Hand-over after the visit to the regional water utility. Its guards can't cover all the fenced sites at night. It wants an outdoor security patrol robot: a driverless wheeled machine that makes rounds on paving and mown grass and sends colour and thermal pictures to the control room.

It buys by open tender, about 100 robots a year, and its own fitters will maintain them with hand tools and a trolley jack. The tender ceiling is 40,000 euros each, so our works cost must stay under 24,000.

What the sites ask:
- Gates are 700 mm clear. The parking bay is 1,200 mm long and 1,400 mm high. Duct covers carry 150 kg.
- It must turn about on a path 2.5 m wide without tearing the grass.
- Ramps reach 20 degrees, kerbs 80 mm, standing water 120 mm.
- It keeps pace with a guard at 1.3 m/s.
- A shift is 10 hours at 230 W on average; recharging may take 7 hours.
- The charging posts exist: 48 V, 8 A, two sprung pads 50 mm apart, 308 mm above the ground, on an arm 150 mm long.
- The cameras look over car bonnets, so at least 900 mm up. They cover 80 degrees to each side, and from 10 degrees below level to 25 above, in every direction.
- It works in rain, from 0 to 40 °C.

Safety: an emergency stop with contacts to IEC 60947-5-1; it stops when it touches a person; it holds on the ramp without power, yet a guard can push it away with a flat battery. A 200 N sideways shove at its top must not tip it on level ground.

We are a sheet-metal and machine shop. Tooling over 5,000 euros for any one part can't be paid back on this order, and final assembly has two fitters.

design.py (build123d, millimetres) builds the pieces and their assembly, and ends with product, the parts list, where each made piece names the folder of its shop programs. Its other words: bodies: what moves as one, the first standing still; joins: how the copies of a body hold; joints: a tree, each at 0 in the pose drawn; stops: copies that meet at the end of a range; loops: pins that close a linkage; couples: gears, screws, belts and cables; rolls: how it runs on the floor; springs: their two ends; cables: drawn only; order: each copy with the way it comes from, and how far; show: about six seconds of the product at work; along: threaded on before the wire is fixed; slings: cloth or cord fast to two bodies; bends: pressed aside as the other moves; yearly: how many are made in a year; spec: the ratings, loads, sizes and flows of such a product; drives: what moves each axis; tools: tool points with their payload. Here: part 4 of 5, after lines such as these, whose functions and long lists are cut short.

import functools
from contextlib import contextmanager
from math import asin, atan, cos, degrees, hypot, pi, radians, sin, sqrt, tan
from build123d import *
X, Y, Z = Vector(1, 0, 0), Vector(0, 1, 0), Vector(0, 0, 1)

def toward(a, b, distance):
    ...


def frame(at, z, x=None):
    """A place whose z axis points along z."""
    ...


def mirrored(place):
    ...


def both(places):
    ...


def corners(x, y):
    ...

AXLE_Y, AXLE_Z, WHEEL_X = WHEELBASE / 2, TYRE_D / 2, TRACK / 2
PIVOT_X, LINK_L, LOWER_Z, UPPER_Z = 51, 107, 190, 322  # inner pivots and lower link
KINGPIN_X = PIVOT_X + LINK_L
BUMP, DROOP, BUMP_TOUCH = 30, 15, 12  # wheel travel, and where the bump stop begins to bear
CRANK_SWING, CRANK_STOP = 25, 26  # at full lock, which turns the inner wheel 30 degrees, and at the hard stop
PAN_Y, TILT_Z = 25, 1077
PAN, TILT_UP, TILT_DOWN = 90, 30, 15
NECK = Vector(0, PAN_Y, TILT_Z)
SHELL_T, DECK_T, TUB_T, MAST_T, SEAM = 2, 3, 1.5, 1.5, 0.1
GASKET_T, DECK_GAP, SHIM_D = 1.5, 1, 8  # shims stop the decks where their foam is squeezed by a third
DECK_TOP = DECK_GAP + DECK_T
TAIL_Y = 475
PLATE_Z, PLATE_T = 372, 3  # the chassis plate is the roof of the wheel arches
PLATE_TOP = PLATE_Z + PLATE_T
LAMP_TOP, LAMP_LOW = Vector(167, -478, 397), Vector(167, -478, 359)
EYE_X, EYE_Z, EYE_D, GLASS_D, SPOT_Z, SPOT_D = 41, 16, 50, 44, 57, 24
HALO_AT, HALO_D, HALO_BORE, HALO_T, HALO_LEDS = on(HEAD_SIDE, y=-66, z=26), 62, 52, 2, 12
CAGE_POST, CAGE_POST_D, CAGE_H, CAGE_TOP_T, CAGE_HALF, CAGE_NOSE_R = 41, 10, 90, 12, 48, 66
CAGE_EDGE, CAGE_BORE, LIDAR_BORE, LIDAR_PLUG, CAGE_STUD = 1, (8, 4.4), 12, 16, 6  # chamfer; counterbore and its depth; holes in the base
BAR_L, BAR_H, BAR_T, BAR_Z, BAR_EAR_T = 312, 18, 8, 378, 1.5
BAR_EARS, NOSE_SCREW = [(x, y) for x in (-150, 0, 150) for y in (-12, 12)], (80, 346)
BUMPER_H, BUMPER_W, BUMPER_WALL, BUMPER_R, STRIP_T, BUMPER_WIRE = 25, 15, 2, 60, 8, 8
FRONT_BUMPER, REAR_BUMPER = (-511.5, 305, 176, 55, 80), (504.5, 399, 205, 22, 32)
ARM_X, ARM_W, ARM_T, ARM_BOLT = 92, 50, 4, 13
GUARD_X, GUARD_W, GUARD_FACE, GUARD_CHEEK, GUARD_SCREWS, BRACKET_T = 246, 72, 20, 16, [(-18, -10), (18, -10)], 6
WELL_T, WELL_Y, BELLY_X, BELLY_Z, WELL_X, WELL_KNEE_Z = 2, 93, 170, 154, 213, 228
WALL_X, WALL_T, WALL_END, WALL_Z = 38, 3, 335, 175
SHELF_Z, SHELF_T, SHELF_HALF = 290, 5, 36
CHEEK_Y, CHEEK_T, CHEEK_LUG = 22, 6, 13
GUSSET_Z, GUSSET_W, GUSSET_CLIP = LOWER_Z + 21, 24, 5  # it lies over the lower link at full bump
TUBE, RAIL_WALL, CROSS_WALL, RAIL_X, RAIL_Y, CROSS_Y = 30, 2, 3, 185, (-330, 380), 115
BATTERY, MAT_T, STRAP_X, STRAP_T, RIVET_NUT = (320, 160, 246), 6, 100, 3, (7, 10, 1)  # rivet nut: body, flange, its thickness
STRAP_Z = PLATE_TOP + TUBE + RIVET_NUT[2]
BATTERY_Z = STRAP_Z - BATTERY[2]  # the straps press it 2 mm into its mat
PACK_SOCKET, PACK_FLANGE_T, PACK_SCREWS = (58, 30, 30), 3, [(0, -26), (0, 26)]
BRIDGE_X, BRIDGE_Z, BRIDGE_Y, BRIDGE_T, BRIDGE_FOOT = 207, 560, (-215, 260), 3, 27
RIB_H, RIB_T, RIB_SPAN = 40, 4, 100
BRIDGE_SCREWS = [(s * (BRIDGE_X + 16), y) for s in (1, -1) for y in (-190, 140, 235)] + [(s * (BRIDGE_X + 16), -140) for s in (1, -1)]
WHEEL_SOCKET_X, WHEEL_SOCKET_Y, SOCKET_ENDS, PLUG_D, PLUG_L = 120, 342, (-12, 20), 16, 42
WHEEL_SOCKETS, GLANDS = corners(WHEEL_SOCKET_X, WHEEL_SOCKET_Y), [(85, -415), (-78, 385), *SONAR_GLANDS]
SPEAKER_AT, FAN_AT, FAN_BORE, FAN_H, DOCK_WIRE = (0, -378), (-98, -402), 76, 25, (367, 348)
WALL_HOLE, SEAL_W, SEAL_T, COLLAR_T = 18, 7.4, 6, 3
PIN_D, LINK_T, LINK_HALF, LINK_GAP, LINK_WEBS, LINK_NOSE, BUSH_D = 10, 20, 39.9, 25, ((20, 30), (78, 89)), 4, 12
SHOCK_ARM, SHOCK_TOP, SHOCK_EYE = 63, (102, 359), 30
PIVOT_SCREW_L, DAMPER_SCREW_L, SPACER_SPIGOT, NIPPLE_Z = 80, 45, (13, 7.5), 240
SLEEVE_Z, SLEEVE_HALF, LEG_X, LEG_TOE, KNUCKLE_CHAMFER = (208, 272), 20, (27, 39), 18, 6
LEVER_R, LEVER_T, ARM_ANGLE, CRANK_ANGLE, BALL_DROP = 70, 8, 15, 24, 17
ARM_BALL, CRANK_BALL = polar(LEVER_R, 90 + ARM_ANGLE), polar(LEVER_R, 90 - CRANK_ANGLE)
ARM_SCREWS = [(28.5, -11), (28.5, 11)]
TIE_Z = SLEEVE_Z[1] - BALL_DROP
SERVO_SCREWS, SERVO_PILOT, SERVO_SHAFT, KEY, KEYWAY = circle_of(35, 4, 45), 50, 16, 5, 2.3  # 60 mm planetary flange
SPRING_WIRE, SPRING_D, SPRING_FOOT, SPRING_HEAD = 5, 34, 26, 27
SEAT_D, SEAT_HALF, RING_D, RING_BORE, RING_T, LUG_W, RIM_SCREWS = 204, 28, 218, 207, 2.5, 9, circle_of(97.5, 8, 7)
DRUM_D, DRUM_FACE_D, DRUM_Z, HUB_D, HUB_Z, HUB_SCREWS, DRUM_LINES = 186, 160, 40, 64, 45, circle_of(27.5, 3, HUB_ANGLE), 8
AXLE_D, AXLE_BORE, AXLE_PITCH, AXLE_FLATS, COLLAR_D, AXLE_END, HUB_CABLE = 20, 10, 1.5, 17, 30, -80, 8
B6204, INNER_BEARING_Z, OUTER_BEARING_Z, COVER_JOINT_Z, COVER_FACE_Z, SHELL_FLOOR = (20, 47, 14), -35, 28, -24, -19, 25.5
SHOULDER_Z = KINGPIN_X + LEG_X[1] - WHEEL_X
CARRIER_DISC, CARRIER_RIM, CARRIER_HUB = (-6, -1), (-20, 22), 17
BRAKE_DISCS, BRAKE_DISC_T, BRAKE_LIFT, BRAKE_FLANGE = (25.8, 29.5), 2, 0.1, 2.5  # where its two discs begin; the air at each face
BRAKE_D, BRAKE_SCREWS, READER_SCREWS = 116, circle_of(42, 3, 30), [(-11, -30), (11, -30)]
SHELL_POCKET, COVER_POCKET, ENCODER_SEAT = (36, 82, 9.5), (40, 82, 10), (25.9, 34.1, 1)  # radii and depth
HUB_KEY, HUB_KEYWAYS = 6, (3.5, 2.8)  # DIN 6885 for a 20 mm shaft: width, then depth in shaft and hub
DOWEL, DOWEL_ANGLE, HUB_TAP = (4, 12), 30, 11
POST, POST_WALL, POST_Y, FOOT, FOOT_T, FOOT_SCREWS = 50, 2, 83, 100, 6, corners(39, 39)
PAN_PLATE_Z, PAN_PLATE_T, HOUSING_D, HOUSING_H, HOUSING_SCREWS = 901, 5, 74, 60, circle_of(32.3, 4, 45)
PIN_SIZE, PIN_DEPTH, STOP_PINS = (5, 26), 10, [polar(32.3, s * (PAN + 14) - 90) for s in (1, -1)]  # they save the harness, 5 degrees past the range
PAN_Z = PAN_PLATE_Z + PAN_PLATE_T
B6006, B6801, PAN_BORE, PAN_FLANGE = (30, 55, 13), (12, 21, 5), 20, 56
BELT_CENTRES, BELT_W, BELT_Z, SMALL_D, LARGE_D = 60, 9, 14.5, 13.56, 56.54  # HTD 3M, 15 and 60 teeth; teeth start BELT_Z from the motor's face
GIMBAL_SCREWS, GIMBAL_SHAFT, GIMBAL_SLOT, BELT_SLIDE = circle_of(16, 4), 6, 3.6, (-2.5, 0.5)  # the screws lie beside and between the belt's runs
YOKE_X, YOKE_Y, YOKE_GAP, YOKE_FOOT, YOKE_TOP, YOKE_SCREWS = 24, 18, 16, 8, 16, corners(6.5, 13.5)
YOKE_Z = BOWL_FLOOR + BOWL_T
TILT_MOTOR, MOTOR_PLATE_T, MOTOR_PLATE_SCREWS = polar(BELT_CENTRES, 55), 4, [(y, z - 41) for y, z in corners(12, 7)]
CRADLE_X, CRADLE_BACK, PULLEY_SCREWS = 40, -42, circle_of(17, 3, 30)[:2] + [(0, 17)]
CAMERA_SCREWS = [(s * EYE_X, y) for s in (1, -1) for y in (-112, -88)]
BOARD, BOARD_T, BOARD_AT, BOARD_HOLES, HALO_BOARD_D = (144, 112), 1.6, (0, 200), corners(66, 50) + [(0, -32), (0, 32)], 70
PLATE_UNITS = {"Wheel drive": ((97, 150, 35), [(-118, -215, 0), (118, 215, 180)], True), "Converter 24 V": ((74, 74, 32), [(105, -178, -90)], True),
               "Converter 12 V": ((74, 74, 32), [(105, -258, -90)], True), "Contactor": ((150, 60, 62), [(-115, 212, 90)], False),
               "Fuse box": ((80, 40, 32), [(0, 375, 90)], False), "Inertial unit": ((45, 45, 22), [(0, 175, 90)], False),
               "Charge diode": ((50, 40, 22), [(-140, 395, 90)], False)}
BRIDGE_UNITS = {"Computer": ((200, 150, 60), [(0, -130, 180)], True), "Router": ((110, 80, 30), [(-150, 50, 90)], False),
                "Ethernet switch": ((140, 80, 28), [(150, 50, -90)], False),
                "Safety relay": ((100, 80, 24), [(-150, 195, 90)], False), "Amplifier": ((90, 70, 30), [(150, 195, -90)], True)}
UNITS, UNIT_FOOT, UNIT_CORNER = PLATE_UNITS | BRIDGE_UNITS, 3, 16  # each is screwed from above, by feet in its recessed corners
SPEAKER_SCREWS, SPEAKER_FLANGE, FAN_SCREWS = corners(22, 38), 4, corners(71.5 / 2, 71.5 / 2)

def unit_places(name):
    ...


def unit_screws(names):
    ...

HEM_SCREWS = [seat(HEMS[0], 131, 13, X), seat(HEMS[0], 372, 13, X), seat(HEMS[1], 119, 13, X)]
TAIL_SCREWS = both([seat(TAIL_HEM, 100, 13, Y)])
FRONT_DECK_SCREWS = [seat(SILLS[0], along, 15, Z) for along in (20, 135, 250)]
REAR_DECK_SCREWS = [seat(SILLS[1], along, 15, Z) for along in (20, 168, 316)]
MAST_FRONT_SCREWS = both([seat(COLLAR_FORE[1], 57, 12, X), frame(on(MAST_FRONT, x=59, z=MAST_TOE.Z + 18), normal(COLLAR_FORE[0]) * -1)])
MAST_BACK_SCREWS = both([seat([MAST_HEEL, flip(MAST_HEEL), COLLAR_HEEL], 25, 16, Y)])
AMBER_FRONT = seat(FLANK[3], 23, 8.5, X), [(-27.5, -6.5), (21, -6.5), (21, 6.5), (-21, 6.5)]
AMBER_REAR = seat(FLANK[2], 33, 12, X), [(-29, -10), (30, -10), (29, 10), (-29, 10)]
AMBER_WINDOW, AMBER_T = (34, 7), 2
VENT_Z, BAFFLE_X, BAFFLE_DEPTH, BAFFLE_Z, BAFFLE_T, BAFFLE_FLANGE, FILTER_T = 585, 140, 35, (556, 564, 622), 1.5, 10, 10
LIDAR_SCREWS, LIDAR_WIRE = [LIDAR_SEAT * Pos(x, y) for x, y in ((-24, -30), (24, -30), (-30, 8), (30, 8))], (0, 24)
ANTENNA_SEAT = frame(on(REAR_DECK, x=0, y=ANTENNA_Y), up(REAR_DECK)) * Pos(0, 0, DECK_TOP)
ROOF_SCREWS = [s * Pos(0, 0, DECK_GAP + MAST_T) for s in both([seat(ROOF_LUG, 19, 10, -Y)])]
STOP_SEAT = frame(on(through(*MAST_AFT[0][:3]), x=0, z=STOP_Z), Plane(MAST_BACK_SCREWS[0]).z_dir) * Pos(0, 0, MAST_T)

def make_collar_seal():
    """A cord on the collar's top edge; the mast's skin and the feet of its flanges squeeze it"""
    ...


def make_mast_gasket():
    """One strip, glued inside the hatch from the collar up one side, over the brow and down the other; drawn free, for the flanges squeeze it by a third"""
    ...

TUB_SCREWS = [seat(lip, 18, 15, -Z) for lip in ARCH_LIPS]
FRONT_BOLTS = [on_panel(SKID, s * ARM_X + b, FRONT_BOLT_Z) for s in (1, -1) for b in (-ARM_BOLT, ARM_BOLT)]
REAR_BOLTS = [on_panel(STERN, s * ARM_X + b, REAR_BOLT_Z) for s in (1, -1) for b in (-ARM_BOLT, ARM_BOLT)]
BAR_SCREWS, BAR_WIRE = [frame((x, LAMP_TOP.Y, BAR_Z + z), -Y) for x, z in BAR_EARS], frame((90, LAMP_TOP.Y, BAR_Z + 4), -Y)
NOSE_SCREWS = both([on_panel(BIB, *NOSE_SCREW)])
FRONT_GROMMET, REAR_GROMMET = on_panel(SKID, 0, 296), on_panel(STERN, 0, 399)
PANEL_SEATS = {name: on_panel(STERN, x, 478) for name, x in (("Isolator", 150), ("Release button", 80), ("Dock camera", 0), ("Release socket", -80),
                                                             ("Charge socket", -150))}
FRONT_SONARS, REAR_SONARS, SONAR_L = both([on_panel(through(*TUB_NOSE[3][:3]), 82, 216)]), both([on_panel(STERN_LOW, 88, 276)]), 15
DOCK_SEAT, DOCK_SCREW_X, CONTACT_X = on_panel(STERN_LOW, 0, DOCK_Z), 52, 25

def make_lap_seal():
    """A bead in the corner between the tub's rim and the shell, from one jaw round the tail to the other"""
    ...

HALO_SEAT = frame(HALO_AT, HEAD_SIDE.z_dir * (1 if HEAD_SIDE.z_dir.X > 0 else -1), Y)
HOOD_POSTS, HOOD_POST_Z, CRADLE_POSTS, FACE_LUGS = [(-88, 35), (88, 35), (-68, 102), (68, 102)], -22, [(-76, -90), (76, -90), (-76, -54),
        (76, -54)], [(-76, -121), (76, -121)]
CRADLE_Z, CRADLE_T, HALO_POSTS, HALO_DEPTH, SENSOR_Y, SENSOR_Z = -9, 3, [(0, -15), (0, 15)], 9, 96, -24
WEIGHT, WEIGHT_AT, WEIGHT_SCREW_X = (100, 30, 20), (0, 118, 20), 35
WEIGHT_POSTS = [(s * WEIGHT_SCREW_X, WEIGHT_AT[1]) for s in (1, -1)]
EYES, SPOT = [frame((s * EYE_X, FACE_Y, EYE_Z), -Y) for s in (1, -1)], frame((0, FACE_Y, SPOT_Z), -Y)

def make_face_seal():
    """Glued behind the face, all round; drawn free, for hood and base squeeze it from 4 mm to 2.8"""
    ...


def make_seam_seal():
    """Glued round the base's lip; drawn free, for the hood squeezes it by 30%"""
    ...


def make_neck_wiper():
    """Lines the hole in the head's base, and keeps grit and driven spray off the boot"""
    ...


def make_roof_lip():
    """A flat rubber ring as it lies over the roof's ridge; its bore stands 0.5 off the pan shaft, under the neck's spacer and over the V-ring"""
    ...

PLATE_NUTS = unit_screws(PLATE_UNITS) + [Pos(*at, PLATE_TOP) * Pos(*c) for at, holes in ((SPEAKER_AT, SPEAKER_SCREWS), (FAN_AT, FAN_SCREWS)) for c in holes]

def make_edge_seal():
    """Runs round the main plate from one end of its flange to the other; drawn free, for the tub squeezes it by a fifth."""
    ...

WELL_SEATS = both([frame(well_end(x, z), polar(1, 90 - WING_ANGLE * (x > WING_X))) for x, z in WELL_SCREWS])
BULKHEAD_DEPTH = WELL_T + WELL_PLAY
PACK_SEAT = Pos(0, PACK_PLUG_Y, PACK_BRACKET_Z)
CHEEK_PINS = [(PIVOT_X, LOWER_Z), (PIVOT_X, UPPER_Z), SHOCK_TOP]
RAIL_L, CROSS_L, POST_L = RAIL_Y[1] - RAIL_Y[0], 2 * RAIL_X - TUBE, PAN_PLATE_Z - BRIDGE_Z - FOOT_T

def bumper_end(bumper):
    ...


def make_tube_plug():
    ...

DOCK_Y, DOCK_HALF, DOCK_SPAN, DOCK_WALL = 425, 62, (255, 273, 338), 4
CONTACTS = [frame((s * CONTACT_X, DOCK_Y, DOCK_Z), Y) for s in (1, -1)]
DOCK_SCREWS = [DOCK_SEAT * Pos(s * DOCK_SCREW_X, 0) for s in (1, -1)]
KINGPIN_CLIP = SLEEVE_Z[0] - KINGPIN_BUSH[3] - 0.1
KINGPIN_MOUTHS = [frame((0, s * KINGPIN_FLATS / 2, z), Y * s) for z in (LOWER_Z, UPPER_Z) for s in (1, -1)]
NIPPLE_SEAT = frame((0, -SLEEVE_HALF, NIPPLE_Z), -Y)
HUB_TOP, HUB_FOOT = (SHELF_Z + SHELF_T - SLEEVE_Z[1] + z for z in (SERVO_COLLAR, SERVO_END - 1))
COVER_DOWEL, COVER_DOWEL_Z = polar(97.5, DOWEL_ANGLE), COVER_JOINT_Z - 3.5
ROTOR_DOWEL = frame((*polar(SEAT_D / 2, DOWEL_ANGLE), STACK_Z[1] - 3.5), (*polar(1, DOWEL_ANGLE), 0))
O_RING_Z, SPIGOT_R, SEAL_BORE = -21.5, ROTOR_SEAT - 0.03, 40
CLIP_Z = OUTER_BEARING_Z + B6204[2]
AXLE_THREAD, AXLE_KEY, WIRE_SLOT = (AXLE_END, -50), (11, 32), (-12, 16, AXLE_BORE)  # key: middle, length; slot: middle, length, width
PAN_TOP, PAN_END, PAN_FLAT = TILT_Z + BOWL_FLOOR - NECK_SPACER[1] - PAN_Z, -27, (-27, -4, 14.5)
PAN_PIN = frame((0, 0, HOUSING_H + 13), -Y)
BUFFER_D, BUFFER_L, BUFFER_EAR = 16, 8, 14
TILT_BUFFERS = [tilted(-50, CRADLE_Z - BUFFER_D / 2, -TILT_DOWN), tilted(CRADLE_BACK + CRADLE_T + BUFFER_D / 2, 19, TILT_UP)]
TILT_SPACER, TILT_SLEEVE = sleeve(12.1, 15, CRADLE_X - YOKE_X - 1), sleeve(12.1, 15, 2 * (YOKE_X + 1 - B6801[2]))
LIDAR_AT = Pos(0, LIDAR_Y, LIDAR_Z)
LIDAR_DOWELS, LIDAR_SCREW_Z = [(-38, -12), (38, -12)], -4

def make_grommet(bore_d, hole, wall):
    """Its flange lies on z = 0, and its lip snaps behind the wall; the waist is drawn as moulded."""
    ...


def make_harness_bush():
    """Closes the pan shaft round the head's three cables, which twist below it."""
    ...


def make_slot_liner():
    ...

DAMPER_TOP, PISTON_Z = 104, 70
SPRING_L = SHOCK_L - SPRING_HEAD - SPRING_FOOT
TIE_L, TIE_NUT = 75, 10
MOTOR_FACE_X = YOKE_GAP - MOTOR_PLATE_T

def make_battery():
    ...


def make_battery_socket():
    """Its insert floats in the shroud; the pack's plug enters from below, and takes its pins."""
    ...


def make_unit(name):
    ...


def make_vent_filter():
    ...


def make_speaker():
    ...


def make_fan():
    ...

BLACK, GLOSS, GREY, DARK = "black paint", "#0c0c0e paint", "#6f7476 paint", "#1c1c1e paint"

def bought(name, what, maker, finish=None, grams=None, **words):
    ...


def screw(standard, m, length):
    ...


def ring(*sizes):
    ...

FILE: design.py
bought("Tube plug", "ribbed tube plug 25 x 15", make_tube_plug, "black plastic", 3, material="LDPE")
bought("Grommet", "rubber grommet for an 8 mm hole", functools.partial(make_grommet, 5, 8, BUMPER_WALL), "black rubber", 0.5, material="rubber EPDM")
bought("Wall grommet", "rubber grommet for an 18 mm hole", functools.partial(make_grommet, 13, WALL_HOLE, WALL_T), "black rubber", 2,
       material="rubber EPDM")
bought("Edge seal", "hollow rubber edge seal, 2.4 m", make_edge_seal, "black rubber", 90, material="rubber EPDM")
bought("Face seal", "closed-cell sponge rubber tape 6 x 4, 0.62 m", make_face_seal, "black rubber", 3, material="foam")
bought("Seam seal", "closed-cell sponge rubber tape 6 x 2, 0.78 m", make_seam_seal, "black rubber", 2, material="foam")
bought("Mast gasket", "closed-cell sponge rubber tape 16 x 1.5, 0.75 m", make_mast_gasket, "black rubber", 3, material="foam")
bought("Collar seal", "closed-cell sponge rubber cord 3, 0.9 m", make_collar_seal, "black rubber", 2, material="foam")
bought("Lap seal", "bead of non-setting butyl sealer, 2.1 m", make_lap_seal, "black rubber", 14, material="rubber")
bought("Tilt buffer", "rubber bush 4 x 16 x 8", ring(4, BUFFER_D, 0, BUFFER_L), "black rubber", 2, material="rubber NBR")
bought("Roof lip", "rubber washer 57 x 82 x 1.5", make_roof_lip, "black rubber", 5, material="rubber EPDM")
bought("Harness bush", "split sealing bush for three 6 mm cables in a 20 mm bore", make_harness_bush, "black rubber", 5, material="rubber EPDM")
bought("Slot liner", "rubber edge liner for a 10 x 16 slot", make_slot_liner, "black rubber", 0.2, material="rubber EPDM")
bought("Neck wiper", "felt wiper strip 3.5 thick, 0.45 m", make_neck_wiper, "black rubber", 4, material="felt")
bought("Vent filter", "reticulated foam filter mat 281 x 36 x 10", make_vent_filter, "black rubber", 5, material="foam")
bought("Battery", "lithium iron phosphate battery 48 V 48 Ah, 60 A, IP67, with grips, blind-mate plug, protection board, thermistor and CAN charge gauge",
       make_battery, "#2a3f66 plastic", 18000)
bought("Battery socket", "floating blind-mate drawer socket 60 V, 2 x 75 A and 4 signal poles, 2 mm float, touch-proof", make_battery_socket, "black plastic", 70)
bought("Speaker", "weatherproof intercom speaker 8 ohm 15 W with microphone", make_speaker, "black plastic", 330)
bought("Fan", "exhaust fan 80 x 25, 12 V 4 W, IP68, with finger guard", make_fan, "black plastic", 90)
for name, what, finish, grams in (
        ("Wheel drive", "dual hub motor servo drive 48 V, 2 x 15 A rated, 30 A peak, CAN, with 24 V logic supply and safe torque off", DARK, 450),
        ("Converter 24 V", "DC-DC converter 48 V to 24 V 10 A", "aluminium", 290),
        ("Converter 12 V", "DC-DC converter 48 V to 12 V 15 A", "aluminium", 290),
        ("Contactor", "contactor box 48 V 80 A, coil 24 V 4 W, with precharge, four switched and two unswitched fused ways", "black plastic", 520),
        ("Fuse box", "fuse box with a 50 A main fuse and a 15 A charge fuse, 58 V", "black plastic", 110),
        ("Charge diode", "ideal-diode charge blocker 60 V 15 A, two inputs", "aluminium", 60),
        ("Inertial unit", "inertial measuring unit 12 V 1 W, CAN", "#b3261e plastic", 70),
        ("Computer", "fanless navigation computer 12 V 45 W", DARK, 1500),
        ("Router", "5G and Wi-Fi router with GNSS receiver 12 V 8 W", DARK, 300),
        ("Ethernet switch", "Ethernet switch, 8 ports, 12 V 4 W, with 12 V on four ports", DARK, 280),
        ("Safety relay", "programmable two-channel safety relay 24 V, CAN, with 16 inputs that can be muted, and three 6 A outputs, one of them delayed",
         "yellow plastic", 220),
        ("Amplifier", "network audio amplifier 12 V 15 W", "aluminium", 170)):
    bought(name, what, functools.partial(make_unit, name), finish, grams)

# ================================================================ Where each copy stands, in the order of assembly

HOME = Location()
PLACES, BODIES, JOINS, ORDER = {}, {"chassis": []}, [], []
JOINTS, LOOPS, STOPS, BENDS, SPRINGS, DRIVES, COUPLES, WHEELS = [], [], [], [], [], [], [], []
benches = [ORDER]


def xyz(v):
    return [round(c, 4) + 0.0 for c in Vector(v)]


def point(place, *at):
    return xyz((place * Pos(*at)).position)


def aim(place, way):
    return xyz((place * Pos(way)).position - place.position)


def stand(piece, place, body):
    PLACES.setdefault(piece, []).append(place)
    copy = f"{piece}-{len(PLACES[piece])}"
    BODIES.setdefault(body, []).append(copy)
    return copy


def put(piece, place=HOME, body="chassis", way=Z, travel=60, join=None, to=(), **words):
    """One copy goes in along way, as seen from its own place, and is joined to others."""
    copy = stand(piece, place, body)
    benches[-1].append({"put": [copy], **(words or {"from": aim(place, way), "travel": travel})})
    JOINS.extend([copy, other, join] for other in ([to] if isinstance(to, str) else to))
    return copy


def put_all(piece, places, body="chassis", way=Z, travel=30, join=None, to=()):
    """Copies that come from the same side share a step."""
    copies, steps = [], {}
    for place in places:
        copies.append(stand(piece, place, body))
        steps.setdefault(tuple(aim(place, way)), []).append(copies[-1])
        JOINS.extend([copies[-1], other, join] for other in ([to] if isinstance(to, str) else to))
    benches[-1].extend({"put": names, "from": list(side), "travel": travel} for side, names in steps.items())
    return copies


def put_unit(place, way, travel, *parts, aside=None):
    """The (piece, body) parts of one bought unit go in together; a third number lifts a part along z."""
    copies = [stand(piece, place * Pos(0, 0, sum(lift)), body) for piece, body, *lift in parts]
    benches[-1].append({"put": copies, **({"path": [aim(place, aside), aim(place, way * travel)]} if aside else {"from": aim(place, way), "travel": travel})})
    return copies


@contextmanager
def bench(name, way=Z, travel=100, path=None):
    """What is put meanwhile is built aside, and then goes in as one."""
    benches.append([])
    yield
    steps = benches.pop()
    benches[-1] += [{"group": name, "steps": steps}, {"put": ["@" + name],
            **({"path": [xyz(p) for p in path]} if path else {"from": xyz(way), "travel": travel})}]


def under(place, depth=0):
    """The place turned over, this far down its z axis."""
    return place * Pos(0, 0, -depth) * Rot(180, 0, 0)


def over(place, height):
    return place * Pos(0, 0, height)


def spots(place, points, z=0):
    return [place * Pos(x, y, z) for x, y in points]


def hinge(name, base, moves, at, axis, **words):
    JOINTS.append({"name": name, "type": "hinge", "on": base, "moves": moves, "at": at, "axis": axis, **words})


# Each corner has x outward from the floor under the axle's middle; inward is the sign of its y toward the battery.
AXLES = {"front": Pos(0, -AXLE_Y, 0), "rear": Pos(0, AXLE_Y, 0) * Rot(0, 0, 180)}
CORNERS = {"front left": (AXLES["front"], 1), "front right": (AXLES["front"] * Rot(0, 0, 180), -1), "rear left": (AXLES["rear"] * Rot(0, 0, 180), -1),
           "rear right": (AXLES["rear"], 1)}
WELL_ENDS = {"front": Rot(0, 0, 180), "rear": HOME}

# Screws without a lock nut are set in medium threadlocker, and the wheel bearings' outer rings in retaining compound; neither is listed as a join

# ---- Chassis: MIG welded upside down on a jig
TOP = Pos(0, 0, PLATE_TOP)
plate = put("Main plate")
put_all("Clinch nut M6", [under(b, PLATE_T) for b in REAR_BOLTS], travel=15, join="press", to=plate)
put_all("Clinch nut M5", [under(s, PLATE_T) for s in both(TUB_SCREWS) + spots(TOP, BRIDGE_SCREWS)], travel=15, join="press", to=plate)
put_all("Clinch nut M4", [under(s, PLATE_T) for s in PLATE_NUTS], travel=15, join="press", to=plate)
put_all("Rail", [frame((s * RAIL_X, sum(RAIL_Y) / 2, PLATE_TOP + TUBE / 2), Y) for s in (1, -1)], way=-Y, travel=50, join="weld", to=plate)
put_all("Cross tube", [frame((0, s * CROSS_Y, PLATE_TOP + TUBE / 2), X, Y) for s in (1, -1)], way=Y, travel=50, join="weld",
        to=[plate, "Rail-1", "Rail-2"])
for name, axle in AXLES.items():
    with bench(f"{name} bulkhead", -Z, 230):
        bulkhead = put("Bulkhead", WELL_ENDS[name], join="weld", to=plate)
        put_all("Clinch nut M5", [under(WELL_ENDS[name] * s, BULKHEAD_DEPTH + WELL_T) for s in WELL_SEATS], travel=15, join="press", to=bulkhead)
        put("Battery guide", WELL_ENDS[name], way=-Y, join="weld", to=bulkhead)
    walls = put_all(f"{name.title()} wall", [axle * Pos(x, 0, 0) for x in (WALL_X - WALL_T, -WALL_X)], way=-Z, travel=230, join="weld",
                    to=[plate, bulkhead])
    put("Servo shelf", axle * Pos(0, 0, SHELF_Z), way=-Z, travel=150, join="weld", to=walls)
    put("Axle end", axle * frame((0, AXLE_Y - WALL_END + WALL_T, (SHELF_Z + WALL_Z) / 2), -Y), way=-Y, travel=230, join="weld", to=walls)
    for wall, turn in zip(walls, (0, 180)):
        side = axle * Rot(0, 0, turn)
        with bench(f"{name} cheeks {turn}", -Z, 230):
            tubes = put_all("Pivot tube", [side * frame((x, 0, z), Y) for x, z in CHEEK_PINS[:2]])
            cheeks = [put("Cheek", side * Pos(0, s * (CHEEK_Y - CHEEK_T / 2), 0), way=Y * s, travel=20, join="weld", to=[*tubes, wall, plate])
                      for s in (1, -1)]
        put("Cheek gusset", axle * Pos(0, 0, GUSSET_Z) * Rot(0, turn, 0), way=X, join="weld", to=[cheeks[0 if turn else 1], wall])
        put("Guard bracket", side * Pos(GUARD_X, 0, PLATE_Z), way=-Z, travel=230, join="weld", to=plate)
with bench("hanger", -Z, 230):
    hanger = put("Bumper hanger", join="weld", to=plate)
    put_all("Clinch nut M6", [under(b, PLATE_T) for b in FRONT_BOLTS], travel=15, join="press", to=hanger)
    put_all("Nose lug", [Pos(s * NOSE_SCREW[0], 0, 0) for s in (1, -1)], way=-Y, join="weld", to=hanger)
put("Tub ledge", join="weld", to=plate)
with bench("socket bracket", Z, 80):
    bracket = put("Socket bracket", join="weld", to="Cross tube-1")
    put_all("Clinch nut M4", [under(s, PLATE_T) for s in spots(PACK_SEAT, PACK_SCREWS)], travel=15, join="press", to=bracket)
for s, tube in zip((1, -1), ("Cross tube-1", "Cross tube-2")):
    put_all("Rivet nut", spots(TOP, [(x, s * CROSS_Y) for x in (-STRAP_X, STRAP_X)], TUBE), join="stake", to=tube)


# ---- Power and drives on the main plate
def behind_hanger(y):
    """The way down from the main plate that passes the bumper's hanger."""
    return [[0, 0, -20], [0, max(0, -390 - y), -40], [0, 0, -180]]


put("Wall grommet", frame((-WALL_X, *DOCK_WIRE), -X), travel=20, join="press", to="Rear wall-1")
put_all("Gland", spots(TOP, GLANDS), travel=40)
for x, y in GLANDS:
    put("Gland nut", under(TOP * Pos(x, y), PLATE_T), path=behind_hanger(y))
put_all("Servo collar", [axle * TOP for axle in AXLES.values()], join="glue", to=plate)
for name in PLATE_UNITS:
    put_all(name, unit_places(name), travel=80)
put("Speaker", TOP * Pos(*SPEAKER_AT), travel=80)
put_all(screw("ISO7380", 4, 10), spots(TOP * Pos(*SPEAKER_AT), SPEAKER_SCREWS, SPEAKER_FLANGE), travel=70)
put("Fan", TOP * Pos(*FAN_AT), travel=80)
put_all(screw("ISO7380", 4, 8), [over(s, UNIT_FOOT) for s in unit_screws(PLATE_UNITS)], travel=80)
put_all(screw("ISO4762", 4, 30), spots(TOP * Pos(*FAN_AT), FAN_SCREWS, FAN_H), travel=60)
put("Battery socket", PACK_SEAT)
put_all(screw("ISO7380", 4, 8), spots(PACK_SEAT, PACK_SCREWS, PACK_FLANGE_T))
put_all("Battery strap", [Pos(s * STRAP_X, 0, STRAP_Z) for s in (1, -1)], travel=80)
put_all(screw("ISO4762", 5, 16), spots(HOME, corners(STRAP_X, CROSS_Y), STRAP_Z + STRAP_T))
for name, axle in AXLES.items():
    crank, flange = f"{name} crank", axle * Pos(0, 0, SHELF_Z + SHELF_T)
    servo = put_unit(flange, Z, 160, ("Steering servo", "chassis"), ("Steering output", crank))
    put_all(screw("ISO4762", 5, 14), [under(s, SHELF_T) for s in spots(flange, SERVO_SCREWS)])
    lever = over(axle, SLEEVE_Z[1])
    with bench(crank, -Z, 130):
        boss = put("Crank hub", lever, crank)
        tail = put("Crank", lever, crank, join="weld", to=boss)
    put("Crank washer", under(lever, -HUB_FOOT), crank, travel=120)
    put(screw("ISO4762", 6, 16), under(lever, 4 - HUB_FOOT), crank, travel=120)
    hinge(f"{name} steering", "chassis", crank, point(axle, 0, 0, SLEEVE_Z[1]), [0, 0, 1], range=[-CRANK_STOP, CRANK_STOP])
    STOPS += [{"joint": f"{name} steering", "at": s * CRANK_STOP, "between": [tail, f"{name.title()} wall-{k}"]} for s, k in ((1, 1), (-1, 2))]
    DRIVES.append({"joint": f"{name} steering", "by": servo, "rated": 28, "peak": 85, "speed": 60, "brake": True})


# ---- Suspension
def pivot(corner, inward, x, z, body, piece="Pivot screw", length=PIVOT_SCREW_L):
    """A shoulder screw and its nut. It goes in from the battery's side, where it has room to come out again with the tub on."""
    head = corner * frame((x, inward * length / 2, z), Y * inward)
    put(piece, head, body, path=[aim(head, Z * (length / 2 + 58)), aim(corner, X * 260)])
    put("Washer M8", under(head, length), body, travel=20)
    put("Lock nut M8", under(head, length + 1.6), body, travel=20)


for name, (corner, inward) in CORNERS.items():
    lower, upper, post, knuckle, damper, rod, tie = (f"{name} {part}"
            for part in ("lower link", "upper link", "kingpin", "knuckle", "damper", "damper rod", "tie rod"))
    out, along, upright = aim(corner, X), aim(corner, -Y), corner * Pos(KINGPIN_X, 0, 0)
    for body, z in ((lower, LOWER_Z), (upper, UPPER_Z)):
        with bench(body, out, 230):
            link = put("Link", corner * Pos(PIVOT_X, 0, z), body)
            put_all("Link bush", [corner * frame((x, s * LINK_GAP, z), Y * -s) for x in (PIVOT_X, KINGPIN_X) for s in (1, -1)], body, travel=16,
                    join="press", to=link)
        pivot(corner, inward, PIVOT_X, z, "chassis")
    eye, top = Vector(PIVOT_X + SHOCK_ARM, 0, LOWER_Z), Vector(SHOCK_TOP[0], 0, SHOCK_TOP[1])
    strut = corner * frame(eye, top - eye)
    shock = put_unit(strut, -Z, 230, ("Damper body", damper), ("Damper rod", rod), ("Bump stop", rod), aside=-X * 6)
    shock.append(stand("Coil spring", over(strut, SPRING_FOOT), damper))
    pivot(corner, inward, eye.X, eye.Z, lower)
    pivot(corner, inward, top.X, top.Z, "chassis", "Damper screw", DAMPER_SCREW_L)
    with bench(knuckle, out, 150):
        casting = put("Knuckle", upright, knuckle)
        put_all("Kingpin bush", [over(upright, SLEEVE_Z[1]), under(over(upright, SLEEVE_Z[0]))], knuckle, travel=80, join="press", to=casting)
        put("Steering arm", over(upright, SLEEVE_Z[1] + LEVER_T / 2) * Rot(0 if inward > 0 else 180, 0, 0), knuckle, way=Z * inward)
        put_all(screw("ISO4762", 8, 20), spots(upright, ARM_SCREWS, SLEEVE_Z[1] + LEVER_T), knuckle)
        put("Grease nipple", upright * NIPPLE_SEAT, knuckle, travel=20)
        with bench(post, Z, 120):
            kingpin = put("Kingpin", upright, post)
            put("Kingpin seal", over(upright, SLEEVE_Z[1] + LEVER_T), post, way=-Z, travel=120, join="press", to=kingpin)
        put("Circlip", over(upright, KINGPIN_CLIP - 1.25), post, way=-Z, travel=80, join="snap", to=kingpin)
        put_all("Pivot spacer", [upright * mouth for mouth in KINGPIN_MOUTHS], post, travel=15, join="press", to=kingpin)
    for z in (LOWER_Z, UPPER_Z):
        pivot(corner, inward, KINGPIN_X, z, post)
    inner, outer = Vector(CRANK_BALL[0], inward * CRANK_BALL[1], TIE_Z), Vector(KINGPIN_X + ARM_BALL[0], inward * ARM_BALL[1], TIE_Z)
    with bench(tie, -Z, 130):
        bar = corner * frame(toward((inner + outer) / 2, outer, TIE_L / 2), outer - inner)
        put("Tie rod", bar, tie)
        for ball, other, body in ((inner, outer, name.split()[0] + " crank"), (outer, inner, knuckle)):
            end = corner * frame(ball, Z, other - ball)
            put("Thin nut M8", end * frame((32, 0, 0), X), tie, way=-Z)
            put_unit(end, -X, 40, ("Ball socket", tie), ("Ball stud", body))
    guard = corner * Pos(GUARD_X, 0, PLATE_Z)
    put("Pivot guard", guard, way=X)
    put_all(screw("ISO7380", 5, 8), [guard * frame((TUB_T, y, z), X) for y, z in GUARD_SCREWS])
    bump, droop = (round(degrees(asin(travel / LINK_L)), 2) for travel in (BUMP, -DROOP))
    # the ground's load moves the wheel against its coil spring
    hinge(f"{name} suspension", "chassis", lower, point(corner, PIVOT_X, 0, LOWER_Z), along, range=[droop, bump], holds_by="load")
    hinge(f"{name} upper pivot", "chassis", upper, point(corner, PIVOT_X, 0, UPPER_Z), along)
    hinge(f"{name} lower eye", lower, post, point(upright, 0, 0, LOWER_Z), along)
    hinge(f"{name} kingpin", post, knuckle, point(upright, 0, 0, SLEEVE_Z[0]), [0, 0, 1])
    hinge(f"{name} damper eye", lower, damper, point(corner, eye), along)
    JOINTS.append({"name": f"{name} damper", "type": "slide", "on": damper, "moves": rod, "at": point(strut, 0, 0, PISTON_Z), "axis": aim(strut, Z)})
    JOINTS.append({"name": f"{name} tie rod", "type": "ball", "on": name.split()[0] + " crank", "moves": tie, "at": point(corner, inner),
                   "axis": [0, 0, 1]})
    LOOPS += [{"between": [upper, post], "at": point(upright, 0, 0, UPPER_Z), "axis": along},
              {"between": [rod, "chassis"], "at": point(corner, top), "axis": along},
              {"between": [tie, knuckle], "type": "ball", "at": point(corner, outer), "axis": [0, 0, 1]}]
    STOPS += [{"joint": f"{name} suspension", "at": end, "between": [shock[1], shock[0]]} for end in (bump, droop)]
    BENDS.append([shock[2], shock[0]])
    SPRINGS.append({"copy": shock[3], "from": [damper, point(strut, 0, 0, SPRING_FOOT)], "to": [rod, point(strut, 0, 0, SPRING_FOOT + SPRING_L)]})

put_all("Wheel socket", spots(TOP, WHEEL_SOCKETS), travel=40)
put_all("Gland nut", [under(s, PLATE_T) for s in spots(TOP, WHEEL_SOCKETS)], travel=240)

# ---- Tub: TIG welded, seams ground flush
put("Edge seal", Pos(0, 0, PLATE_Z), way=-Z, travel=260, join="glue", to=plate)
with bench("tub", -Z, 400):
    tub_nose = put("Tub nose")
    put_all("Clinch nut M3", [under(s) for s in BAR_SCREWS], travel=15, join="press", to=tub_nose)
    tub_sides = [put(f"{side} tub side", way=X * s, travel=320, join="weld", to=tub_nose) for side, s in (("Left", 1), ("Right", -1))]
    tub_tail = put("Tub tail", way=Y, travel=150, join="weld", to=tub_sides)
    for side, s, wall in zip(("Left", "Right"), (1, -1), tub_sides):
        put(f"{side} nose gusset", way=Vector(s, -1, -1), travel=150, join="weld", to=[tub_nose, wall])
        put(f"{side} tail gusset", way=Vector(s, 1, -1), travel=150, join="weld", to=[tub_tail, wall])
    with bench("dock contacts", aim(DOCK_SEAT, Z), 100):
        holder = put("Contact holder")
        put_all("Insert M4", [under(over(s, TUB_T)) for s in DOCK_SCREWS], join="glue", to=holder)
        put_all("Contact", CONTACTS)
        put_all("Nut M6", [under(c, DOCK_WALL) for c in CONTACTS], travel=50)
        put_all("Cable lug", [under(c, DOCK_WALL + 5.2) for c in CONTACTS], travel=50)
        put_all("Thin nut M6", [under(c, DOCK_WALL + 6.2) for c in CONTACTS], travel=50)
    put_all(screw("ISO7380", 4, 8), [under(s) for s in DOCK_SCREWS])
    put_all("Sonar", [over(s, TUB_T) for s in FRONT_SONARS + REAR_SONARS])
    put_all("Panel nut", [under(s) for s in FRONT_SONARS + REAR_SONARS], travel=40)
put_all(screw("ISO7380", 5, 8), [over(s, TUB_T) for s in both(TUB_SCREWS)])
for at, panel in ((FRONT_GROMMET, tub_nose), (REAR_GROMMET, tub_tail)):
    put("Grommet", over(at, TUB_T), travel=30, join="press", to=panel)
put("Light bar", frame((0, LAMP_TOP.Y - TUB_T, BAR_Z), -Y))
put_all(screw("ISO7380", 3, 8), [over(s, TUB_T + BAR_EAR_T) for s in BAR_SCREWS])
put_all(screw("ISO7380", 4, 8), [over(s, TUB_T) for s in NOSE_SCREWS])
for name, at in PANEL_SEATS.items():
    behind = name == "Isolator"
    put(name, at if behind else over(at, TUB_T), way=-Z if behind else Z, travel=45)
    put("Panel nut", over(at, TUB_T) if behind else under(at), travel=40)
for end, bumper, bolts, s in (("Front", FRONT_BUMPER, FRONT_BOLTS, -1), ("Rear", REAR_BUMPER, REAR_BOLTS, 1)):
    place = Pos(0, *bumper[:2]) * Rot(0, 0, 90 + 90 * s)
    with bench(f"{end.lower()} bumper", Y * s, 160):
        tube = put(f"{end} bumper", place)
        put_all(f"{end} arm", [Pos(x, 0, 0) for x in (ARM_X, -ARM_X)], way=Y * -s, travel=120, join="weld", to=tube)
        put(f"{end} strip", place, way=-Y, travel=120, join="glue", to=tube)
        put_all("Tube plug", [place * e for e in both([bumper_end(bumper)])], join="press", to=tube)
        put("Grommet", place * frame((0, BUMPER_W / 2, 0), Y), travel=110, join="press", to=tube)
    put_all(screw("ISO7380", 6, 14), [over(b, TUB_T + ARM_T) for b in bolts])

# ---- Hub motors
HUBS = {name: corner * frame((WHEEL_X, 0, AXLE_Z), X, Y * inward) for name, (corner, inward) in CORNERS.items()}
for name, hub in HUBS.items():
    fixed, wheel, out = f"{name} knuckle", f"{name} wheel", aim(hub, Z)
    bearing = (("Wheel bearing inner", fixed), ("Wheel bearing outer", wheel))
    with bench(f"{name} hub motor", out, 130):
        axle = put("Axle", hub, fixed)
        put("Slot liner", hub * Pos(-9, 0, WIRE_SLOT[0]), fixed, way=-X, travel=20, join="press", to=axle)
        with bench(f"{name} cover", out, 100):
            cover = put("Wheel cover", hub, wheel)
            put("Lip seal", over(hub, -40), wheel, way=-Z, travel=20, join="press", to=cover)
            JOINS.append([put_unit(over(hub, INNER_BEARING_Z), Z, 30, *bearing)[1], cover, "press"])
            put("Encoder ring", over(hub, COVER_FACE_Z - ENCODER_SEAT[2]), wheel, travel=20, join="glue", to=cover)
            put("Cover seal", over(hub, O_RING_Z), wheel, travel=20)
        put("Key", hub * Pos(AXLE_D / 2 - HUB_KEYWAYS[0], 0, AXLE_KEY[0]), fixed, way=X, travel=110)
        with bench(f"{name} stator", out, 90):
            carrier = put("Stator carrier", hub, fixed, join="press", to=axle)
            stator = put("Stator", hub, fixed, join="press", to=carrier)
            put_unit(hub, Z, 40, ("Brake body", fixed), *[("Brake disc", wheel, z) for z in BRAKE_DISCS])
            put_all(screw("ISO4762", 5, 14), [under(s) for s in spots(hub, BRAKE_SCREWS, CARRIER_DISC[0])], fixed)
            put("Encoder head", hub, fixed, way=-Z, travel=30)
            put_all(screw("ISO7380", 3, 8), [under(s) for s in spots(hub, READER_SCREWS, CARRIER_DISC[0] - 3)], fixed)
        with bench(f"{name} drum", out, 90):  # lowered on a guided press, against the magnets' pull
            drum = put("Wheel shell", hub, wheel)
            JOINS.append([put_unit(over(hub, OUTER_BEARING_Z), -Z, 80, *bearing)[1], drum, "press"])
            # solid, and pressed into its reamed hole with anaerobic sealant, so that the drum stays watertight
            put("Rotor pin", over(hub * ROTOR_DOWEL, -DOWEL[1] - 0.5), wheel, travel=20, join="press", to=drum)
            put("Spring pin", hub * Pos(*COVER_DOWEL, COVER_DOWEL_Z), wheel, way=-Z, travel=20, join="press", to=drum)
            rotor = put("Rotor", hub, wheel, way=-Z, join="press", to=drum)
        put("Circlip", over(hub, CLIP_Z + 0.05), fixed, travel=20, join="snap", to=axle)
        put("Hub cap", over(hub, HUB_Z), wheel, travel=20, join="glue", to=drum)
        put_all(screw("ISO7380", 4, 12), spots(hub, HUB_SCREWS, HUB_Z + 2.5), wheel, travel=40)
        tyre = put("Tyre", hub, wheel, travel=100, join="press", to=drum)
        put("Rim ring", over(hub, SEAT_HALF), wheel, travel=40)
        put_all(screw("ISO7380", 4, 10), spots(hub, RIM_SCREWS, SEAT_HALF + RING_T), wheel)
        put("Rim ring", over(hub, -SEAT_HALF - RING_T), wheel, way=-Z, travel=50)
        put_all(screw("ISO7380", 4, 16), [under(s) for s in spots(hub, RIM_SCREWS, -SEAT_HALF - RING_T)], wheel)
    put("Axle nut", under(over(hub, SHOULDER_Z), LEG_X[1] - LEG_X[0]), fixed, travel=30)
    put("Axle seal", under(over(hub, AXLE_END)), fixed, travel=16, join="press", to=axle)
    hinge(wheel, fixed, wheel, point(hub, 0, 0, 0), [1, 0, 0])
    DRIVES.append({"joint": wheel, "by": [stator, rotor], "rated": 35, "peak": 70, "speed": 564, "brake": True})
    WHEELS.append([wheel, tyre])
put_all("Wheel plug", spots(TOP, WHEEL_SOCKETS, SOCKET_ENDS[0]), way=-Z)


# ---- Bridge, mast post and pan drive
def belt_drive(joint, face, t, body, large):
    """A gimbal servo on a plate t thick, and its belt; face has the driven axis at its origin and the servo along x."""
    rotor, at = f"{joint} rotor", face * Pos(BELT_CENTRES, 0, 0)
    servo = put_unit(at, -Z, 30 if joint == "tilt" else 80, ("Gimbal servo", body), ("Gimbal shaft", rotor))
    put_all(screw("ISO7380", 3, 10), spots(at, GIMBAL_SCREWS, t), body)
    small = put("Motor pulley", at, rotor, travel=30)
    put(screw("ISO4026", 3, 6), at * frame((8.5, 0, 10), X), rotor, travel=15)
    belt = put("Belt", face, body, in_place="wound")  # endless: laid round the large pulley, then slid onto the small one while the servo is slack
    hinge(rotor, body, rotor, point(at, 0, 0, 0), [0, 0, 1] if joint == "pan" else [-1, 0, 0])
    COUPLES.append({"follows": rotor, "drive": joint, "between": [small, large], "belt": belt})
    DRIVES.append({"joint": joint, "by": servo, "rated": 1.9, "peak": 4.5, "speed": 60 if joint == "pan" else 30})


PAN_AT, DECK = Pos(0, PAN_Y, PAN_Z), Pos(0, 0, BRIDGE_Z)
with bench("bridge", Z, 250):
    bridge = put("Bridge")
    put_all("Clinch nut M6", [under(s, BRIDGE_T) for s in spots(DECK * Pos(0, POST_Y), FOOT_SCREWS)], join="press", to=bridge)
    put_all("Clinch nut M4", [under(s, BRIDGE_T) for s in unit_screws(BRIDGE_UNITS)], join="press", to=bridge)
    put_all("Standoff", spots(DECK * Pos(*BOARD_AT), BOARD_HOLES, -BRIDGE_T), way=-Z, join="press", to=bridge)
    put_all("Bridge rib", spots(DECK, [(0, POST_Y + s * (RIB_SPAN + RIB_T) / 2) for s in (1, -1)], -BRIDGE_T), way=-Z, travel=200, join="weld",
            to=bridge)
    for name in BRIDGE_UNITS:
        put_all(name, unit_places(name), travel=80)
    put_all(screw("ISO7380", 4, 8), [over(s, UNIT_FOOT) for s in unit_screws(BRIDGE_UNITS)], travel=80)
    BOARD_PLACE = DECK * Pos(*BOARD_AT, 10 - BRIDGE_T)
    put("Controller board", BOARD_PLACE)
    put_all(screw("ISO7380", 3, 8), spots(BOARD_PLACE, BOARD_HOLES, BOARD_T))
put_all(screw("ISO4762", 5, 10), spots(TOP, BRIDGE_SCREWS, BRIDGE_T))

with bench("mast post", Z, 100):
    mast_post = put("Mast post", DECK * Pos(0, POST_Y, FOOT_T + POST_L / 2))
    put("Post foot", DECK * Pos(0, POST_Y), way=-Z, join="weld", to=mast_post)
    put("Pan plate", over(PAN_AT, -PAN_PLATE_T), join="weld", to=mast_post)
    with bench("pan bearings", Z, 80):
        housing = put("Pan housing", PAN_AT)
        put_all("Stop pin", spots(PAN_AT, STOP_PINS, HOUSING_H - PIN_DEPTH), join="press", to=housing)
        for z, way in ((0, -Z), (HOUSING_H - B6006[2], Z)):
            JOINS.append([put_unit(over(PAN_AT, z), way, 30, ("Pan bearing inner", "neck"), ("Pan bearing outer", "chassis"))[1], housing, "press"])
    put_all(screw("ISO7380", 4, 14), [under(s, PAN_PLATE_T) for s in spots(PAN_AT, HOUSING_SCREWS)])
    with bench("pan shaft", Z, 110):
        pan_shaft = put("Pan shaft", PAN_AT, "neck", join="press", to=["Pan bearing inner-1", "Pan bearing inner-2"])
        put("Stop pin", over(PAN_AT * PAN_PIN, PAN_BORE / 2 + 0.5), "neck", travel=20, join="press", to=pan_shaft)
        put("V ring", over(PAN_AT, HOUSING_H), "neck", way=-Z, travel=110, join="press", to=pan_shaft)
    pan_pulley = put("Pan pulley", under(PAN_AT), "neck", travel=40)
    put(screw("ISO4026", 4, 8), under(PAN_AT) * frame((-PAN_FLAT[2] - 8, 0, 10.2), -X), "neck", travel=30)
    belt_drive("pan", under(PAN_AT), PAN_PLATE_T, "chassis", pan_pulley)
put_all(screw("ISO4762", 6, 14), spots(DECK * Pos(0, POST_Y), FOOT_SCREWS, FOOT_T))
hinge("pan", "chassis", "neck", xyz(NECK), [0, 0, 1], range=[-PAN, PAN])

# ---- Shell: TIG welded on a jig, seams ground flush. The small gaps where its flanges end are filled with seam sealer, which is left off
with bench("shell", Z, 620):
    shell_nose = put("Shell nose")
    flanks = [put(f"{side} flank", way=X * s, travel=200, join="weld", to=shell_nose) for side, s in (("Left", 1), ("Right", -1))]
    shell_tail = put("Shell tail", way=Y, join="weld", to=flanks)
    shoulders = [put(f"{side} shoulder", way=Vector(s, -1, 2), travel=400, join="weld", to=[flank, shell_nose]) for side, s,
                 flank in zip(("Left", "Right"), (1, -1), flanks)]
    baffle = put("Vent baffle", way=-Y, join="weld", to=shell_tail)
    sills = [put(f"{end} sill", join="weld", to=shoulders) for end in ("Front", "Rear")]
    front_collar = put("Front collar", join="weld", to=[*shoulders, sills[0]])  # the collar's seams are welded unbroken, from inside
    rear_collar = put("Rear collar", join="weld", to=[front_collar, sills[1]])
    for collar, screws in ((front_collar, MAST_FRONT_SCREWS), (rear_collar, MAST_BACK_SCREWS)):
        put_all("Clinch nut M4", [under(s, SHELL_T) for s in screws], travel=15, join="press", to=collar)
    put_all("Clinch nut M5", [under(s, SHELL_T) for s in TAIL_SCREWS], travel=15, join="press", to=shell_tail)
    for hand, flank, shoulder in zip((lambda place: place, mirrored), flanks, shoulders):
        put_all("Clinch nut M5", [under(hand(s), SHELL_T) for s in HEM_SCREWS], travel=15, join="press", to=flank)
        put_all("Clinch nut M3", [under(hand(s), SHELL_T) for s in FRONT_DECK_SCREWS + REAR_DECK_SCREWS], travel=15, join="press", to=shoulder)
        for lens, (at, _) in (("Front lens", AMBER_FRONT), ("Rear lens", AMBER_REAR)):
            turned_over = hand is mirrored
            put(lens, under(over(hand(at), AMBER_T)) if turned_over else at, way=-Z if turned_over else Z, join="glue", to=flank)
            put("Amber module", over(hand(at), -SHELL_T), way=-Z, travel=20, join="glue", to=flank)
put_all(screw("ISO7380", 5, 8), [over(s, TUB_T) for s in both(HEM_SCREWS) + TAIL_SCREWS])
put("Vent filter", Pos(0, TAIL_Y - SHELL_T - BAFFLE_DEPTH / 2, BAFFLE_Z[2] - FILTER_T), join="press", to=baffle,
    path=[[0, 0, 12], [0, -60, 0], [0, 0, 100]])  # it is changed with the rear deck off
put("Lap seal", join="glue", to=[*tub_sides, tub_tail], in_place="poured")  # what still seeps in leaves by the main plate's drains

# ---- Back and roof of the mast
put("Collar seal", join="glue", to=[front_collar, rear_collar], in_place="wound")
with bench("mast back", Z, 330):
    mast_back = put("Mast back")
    rear_roof = put("Rear roof", join="weld", to=mast_back)
    with bench("front roof", -Y, 100):
        front_roof = put("Front roof", join="weld", to=[rear_roof, mast_back])
        put_all("Clinch nut M3", [under(s, DECK_GAP + MAST_T) for s in ROOF_SCREWS], travel=15, join="press", to=front_roof)
    put("Stop button", STOP_SEAT)
    put("Panel nut", under(STOP_SEAT, MAST_T), travel=40)
put_all(screw("ISO7380", 4, 8), [over(s, MAST_T) for s in MAST_BACK_SCREWS])
put("Roof lip", travel=30, join="glue", to=[front_roof, rear_roof])

# ---- Neck and head
HEAD = Pos(NECK)
TILT_FACE = HEAD * frame((MOTOR_FACE_X, 0, 0), X, Y)
put("Neck spacer", HEAD, "neck")
put("Neck bowl", HEAD, "neck")
with bench("yoke", Z, 80):
    yoke = put("Yoke", HEAD, "neck")
    put("Harness bush", over(HEAD, YOKE_Z + YOKE_FOOT), "neck", travel=100, join="press", to=yoke)
    with bench("motor plate", Z, 90):
        put("Motor plate", TILT_FACE, "neck")
        buffers = put_all("Tilt buffer", spots(TILT_FACE, TILT_BUFFERS, MOTOR_PLATE_T), "neck")
        put_all(screw("ISO7380", 4, 12), spots(TILT_FACE, TILT_BUFFERS, MOTOR_PLATE_T + BUFFER_L), "neck")
    put_all(screw("ISO7380", 4, 12), spots(TILT_FACE, MOTOR_PLATE_SCREWS, YOKE_X - MOTOR_FACE_X), "neck")
    put("Tilt sleeve", HEAD * frame((-TILT_SLEEVE[0][1] / 2, 0, 0), X), "head", travel=60)
    for s in (1, -1):
        JOINS.append([put_unit(HEAD * frame((s * (YOKE_X + 1 - B6801[2]), 0, 0), X * s), Z, 20, ("Tilt bearing inner", "head"),
                               ("Tilt bearing outer", "neck"))[1], yoke, "press"])
    put("Tilt shaft", HEAD * frame((0, 0, 0), X), "head", travel=90)
    tilt_pulley = put("Tilt pulley", TILT_FACE, "head", travel=30)
    put("Tilt spacer", HEAD * frame((-YOKE_X - 1, 0, 0), -X), "head", travel=30)
put_all(screw("ISO4762", 4, 30), spots(HEAD, YOKE_SCREWS, YOKE_Z + YOKE_FOOT), "neck", travel=40)
belt_drive("tilt", HEAD * frame((MOTOR_FACE_X, 0, 0), X, (0, *TILT_MOTOR)), MOTOR_PLATE_T, "neck", tilt_pulley)
with bench("head", Z, 170):
    head_base = put("Head base", HEAD, "head")
    put_all("Insert M4", spots(HEAD, CRADLE_POSTS, CRADLE_Z), "head", join="glue", to=head_base)
    put_all("Insert M3", spots(HEAD, [(-14, SENSOR_Y), (14, SENSOR_Y)], SENSOR_Z), "head", join="glue", to=head_base)
    put("Attitude sensor", HEAD * Pos(0, SENSOR_Y, SENSOR_Z), "head", travel=90)
    put_all(screw("ISO7380", 3, 8), spots(HEAD, [(-14, SENSOR_Y), (14, SENSOR_Y)], SENSOR_Z + 2), "head")
    put_all("Insert M4", spots(HEAD, WEIGHT_POSTS, WEIGHT_AT[2]), "head", join="glue", to=head_base)
    put("Head weight", HEAD * Pos(WEIGHT_AT), "head")
    put_all(screw("ISO4762", 4, 30), spots(HEAD, WEIGHT_POSTS, WEIGHT_AT[2] + WEIGHT[2]), "head", travel=40)
    put("Seam seal", HEAD, "head", join="glue", to=head_base, in_place="wound")
    boot = put("Neck boot", HEAD, "head", travel=120, join="glue", to=head_base)  # its skirt is glued into the bowl once the head is on
    with bench("cameras", Z, 120):
        cradle = put("Cradle", HEAD, "head")
        put("Zoom camera", HEAD * Pos(EYE_X, 0, CRADLE_Z + CRADLE_T), "head")
        put("Thermal camera", HEAD * Pos(-EYE_X, 0, CRADLE_Z + CRADLE_T), "head")
        put_all(screw("ISO7380", 3, 8), [under(s) for s in spots(HEAD, CAMERA_SCREWS, CRADLE_Z)], "head")
        with bench("face", -Y, 50):
            face = put("Head face", HEAD, "head")
            put_all("Insert M4", spots(HEAD, FACE_LUGS, CRADLE_Z), "head", join="glue", to=face)
            put("Face seal", HEAD, "head", way=Y, travel=30, join="glue", to=face)
            for window, eye in zip(("Glass window", "Germanium window"), EYES):
                put(window, over(HEAD * eye, -2), "head", join="glue", to=face)
                put("Eye bezel", over(HEAD * eye, -2), "head", join="glue", to=face)
            put("Spot bezel", over(HEAD * SPOT, -2), "head", join="glue", to=face)
            put("White lamp", over(HEAD * SPOT, -2), "head", way=-Z, join="glue", to=face)
        put_all(screw("ISO4762", 4, 10), spots(HEAD, FACE_LUGS, CRADLE_Z + CRADLE_T), "head")
    put_all(screw("ISO4762", 4, 10), spots(HEAD, CRADLE_POSTS, CRADLE_Z + CRADLE_T), "head")
put_all(screw("ISO7380", 5, 12), [HEAD * frame((s * (CRADLE_X + CRADLE_T), 0, 0), X * s) for s in (1, -1)], "head")
put_all(screw("ISO7380", 4, 10), spots(TILT_FACE, PULLEY_SCREWS, CRADLE_X + CRADLE_T - MOTOR_FACE_X), "head")
put("Neck wiper", HEAD, "head", join="glue", to=head_base, in_place="wound")
with bench("hood", Z, 130):
    hood = put("Hood", HEAD, "head")
    put_all("Insert M4", [under(s) for s in spots(HEAD, HOOD_POSTS, HOOD_POST_Z)], "head", join="glue", to=hood)
    for halo in both([HALO_SEAT]):
        put("Light ring", over(HEAD * halo, 0.5 - HALO_T), "head", join="glue", to=hood)
        put_all("Insert M3", [under(s) for s in spots(HEAD * halo, HALO_POSTS, -HALO_DEPTH)], "head", travel=10, join="glue", to=hood)
        put("Ring board", over(HEAD * halo, -HALO_DEPTH - BOARD_T), "head", path=[aim(halo, -Z * 35), [0, 0, -110]])
        put_all(screw("ISO7380", 3, 6), [under(s) for s in spots(HEAD * halo, HALO_POSTS, -HALO_DEPTH - BOARD_T)], "head", travel=10)
put_all(screw("ISO4762", 4, 12), [under(s) for s in spots(HEAD, HOOD_POSTS, HOOD_POST_Z - 4)], "head", travel=50)
hinge("tilt", "neck", "head", xyz(NECK), [-1, 0, 0], range=[-TILT_DOWN, TILT_UP])
STOPS += [{"joint": "tilt", "at": end, "between": [cradle, buffer]} for end, buffer in zip((-TILT_DOWN, TILT_UP), buffers)]

# ---- The three hatches: each comes off alone, with the head in place
with bench("mast front", path=[(0, -1, 4), (0, -130, 0), (400, 0, 0)]):
    mast_front = put("Mast front")
    put("Mast gasket", join="glue", to=mast_front, in_place="wound")
    put_all("Deck shim", [under(s) for s in ROOF_SCREWS], travel=15, join="glue", to=mast_front)
put_all(screw("ISO7380", 4, 8), [over(s, MAST_T) for s in MAST_FRONT_SCREWS])
put_all(screw("ISO7380", 3, 8), [over(s, MAST_T) for s in ROOF_SCREWS])
with bench("rear deck", Vector(0, 1, 1).normalized(), 450):
    rear_deck = put("Rear deck")
    put("Rear gasket", way=-Z, join="glue", to=rear_deck)
    put_all("Deck shim", both(REAR_DECK_SCREWS), way=-Z, join="glue", to=rear_deck)
    put("Antenna", ANTENNA_SEAT)
    put("Antenna nut", under(ANTENNA_SEAT, DECK_T))
with bench("front deck", Vector(0, -1, 1).normalized(), 350):
    front_deck = put("Front deck")
    put("Front gasket", way=-Z, join="glue", to=front_deck)
    put_all("Deck shim", both(FRONT_DECK_SCREWS), way=-Z, join="glue", to=front_deck)
    with bench("lidar cage", Z, 60):
        lidar_base = put("Lidar base", LIDAR_AT, join="glue", to=front_deck)
        put_all("Dowel", spots(LIDAR_AT, LIDAR_DOWELS, -8), join="press", to=lidar_base)
        put_unit(LIDAR_AT, Z, 30, ("Lidar", "chassis"), ("Lidar window", "chassis"))
        put(screw("ISO7380", 6, 12), under(over(LIDAR_AT, LIDAR_SCREW_Z)), travel=40)
        put_all("Cage post", spots(LIDAR_AT, corners(CAGE_POST, CAGE_POST)), travel=90)
        put("Cage top", over(LIDAR_AT, CAGE_H))
        put_all(screw("ISO4762", 4, 16), spots(LIDAR_AT, corners(CAGE_POST, CAGE_POST), CAGE_H + CAGE_TOP_T - CAGE_BORE[1]))
    put_all(screw("ISO7380", 4, 10), [under(s, DECK_T) for s in LIDAR_SCREWS])
put_all(screw("ISO10642", 3, 8), [over(s, DECK_TOP) for s in both(FRONT_DECK_SCREWS + REAR_DECK_SCREWS)])

# ---- Battery: it goes in last and comes out first. With the robot on 150 mm stands, a trolley jack lowers it in its well and draws it out sideways
# under the tub's skirt. No lead hangs on it: with the isolator off, the guides lead its plug into the fixed socket as the well rises
with bench("battery", -Z, 290):
    well = put("Battery well")
    put("Battery mat", Pos(0, 0, BELLY_Z + WELL_T), travel=240, join="glue", to=well)
    put("Battery", Pos(0, 0, BATTERY_Z), travel=240)
put_all(screw("ISO7380", 5, 6), [end * s for end in WELL_ENDS.values() for s in WELL_SEATS], travel=15)


# ================================================================ Harness
# The four battery leads are single cores of 10 mm2, and the two dock leads and the two that leave the charge diode are single too; every other cable carries its own return. Plugs are keyed, and left off
# Rails
#   48 V, 50 A   battery -> its blind-mate socket -> main fuse -> isolator -> contactor box -> wheel drives (2 x 25 A fuses) and steering servos (2 x 15 A);
#                its unswitched ways -> both converters (2 x 7.5 A)
#   48 V, 8 A    dock contacts or charge socket -> charge diode, which keeps both dead to the touch -> 15 A fuse -> battery; their minus joins the battery's in the contactor box
#   24 V, 10 A   converter -> controller board -> the logic and encoders of wheel drives and steering servos (0.6 A), which so stay alive through every stop,
#                and -> safety relay, which feeds the sonars (0.2 A). Its three outputs are the contactor's coil; SAFE_24V, which lifts the drives' safe torque off
#                and feeds the six brakes (1.4 A, 3.9 A as they pull in); and HEAD_24V for the pan and tilt servos (2 x 2.5 A peak)
#   12 V, 15 A   converter -> computer (4 A); controller board -> router, switch, amplifier, lidar, cameras, inertial unit, attitude sensor, fan and lamps (6 A)
# Loads
#   hub motors, their encoders and brakes   one 8 mm hybrid cable each (3 x 1.5 mm2 for 10 A rated and 20 A peak, 2 brake and 7 screened encoder cores), through
#                the axle and a sealed plug to that axle's dual drive; the drive's signal cable brings CAN, logic supply, SAFE_24V and the brakes' supply from the controller board
#   steering servos, own driver, encoder and brake   power from the contactor; CAN, logic supply, SAFE_24V and the brake's supply from the wheel drive beside
#                them, so that the steering is locked whenever that axle's wheels are braked
#   pan and tilt servos, own driver and encoder   HEAD_24V and CAN from the controller board
#   stop button   a closed loop into the safety relay: opening it drops SAFE_24V and HEAD_24V, which takes the torque off all eight drives and sets the six
#                brakes, and the contactor half a second later
#   bumper strips   closed loops into the relay. A touch drops SAFE_24V only; contactor, head and the drives' logic stay on. After a second at rest, a command to
#                travel away from the strip mutes it and restores SAFE_24V; that drops again if the encoders report the other way, over 0.1 m/s, or 0.3 m with
#                the strip still pressed
#   sonars       24 V and two outputs each, into the relay. The pair that looks the way of travel, and ahead the lidar too, slows the robot to 0.3 m/s at 1.5 m
#                from an obstacle and stops it at 0.3 m. Nearer, as at the dock, it creeps at 0.1 m/s, from which it stops in 6 mm of the strip's 8.
#                On slopes over 10 degrees the inertial unit limits it to 0.5 m/s
#   release button   while its key is held turned it feeds the six brakes past relay and microcontroller, from the 24 V rail or, with a dead battery, from a pack at
#                the release socket, so that a keeper rolls the robot away. Its NC contact goes to the relay, which keeps the drives dead while it is open, and the
#                microcontroller senses the brakes' supply: if that is live with SAFE_24V off, it allows no start and raises an alarm
#   cameras, lidar   an Ethernet cable each to the switch, with their 12 V; with computer, router and amplifier they take six of its eight ports
#   dock camera, which looks astern   USB to the computer
#   inertial unit, attitude sensor   12 V and CAN from the controller board;  the battery's gauge and thermistor   CAN to the controller board
#   the head's cable branches at the attitude sensor's plug, to the tilt servo, the ring lights and the white lamp
#   light bar, amber lamps, ring lights, white lamp, fan   low-side switches on the controller board;  speaker   amplifier;  antenna   router
CABLES = []
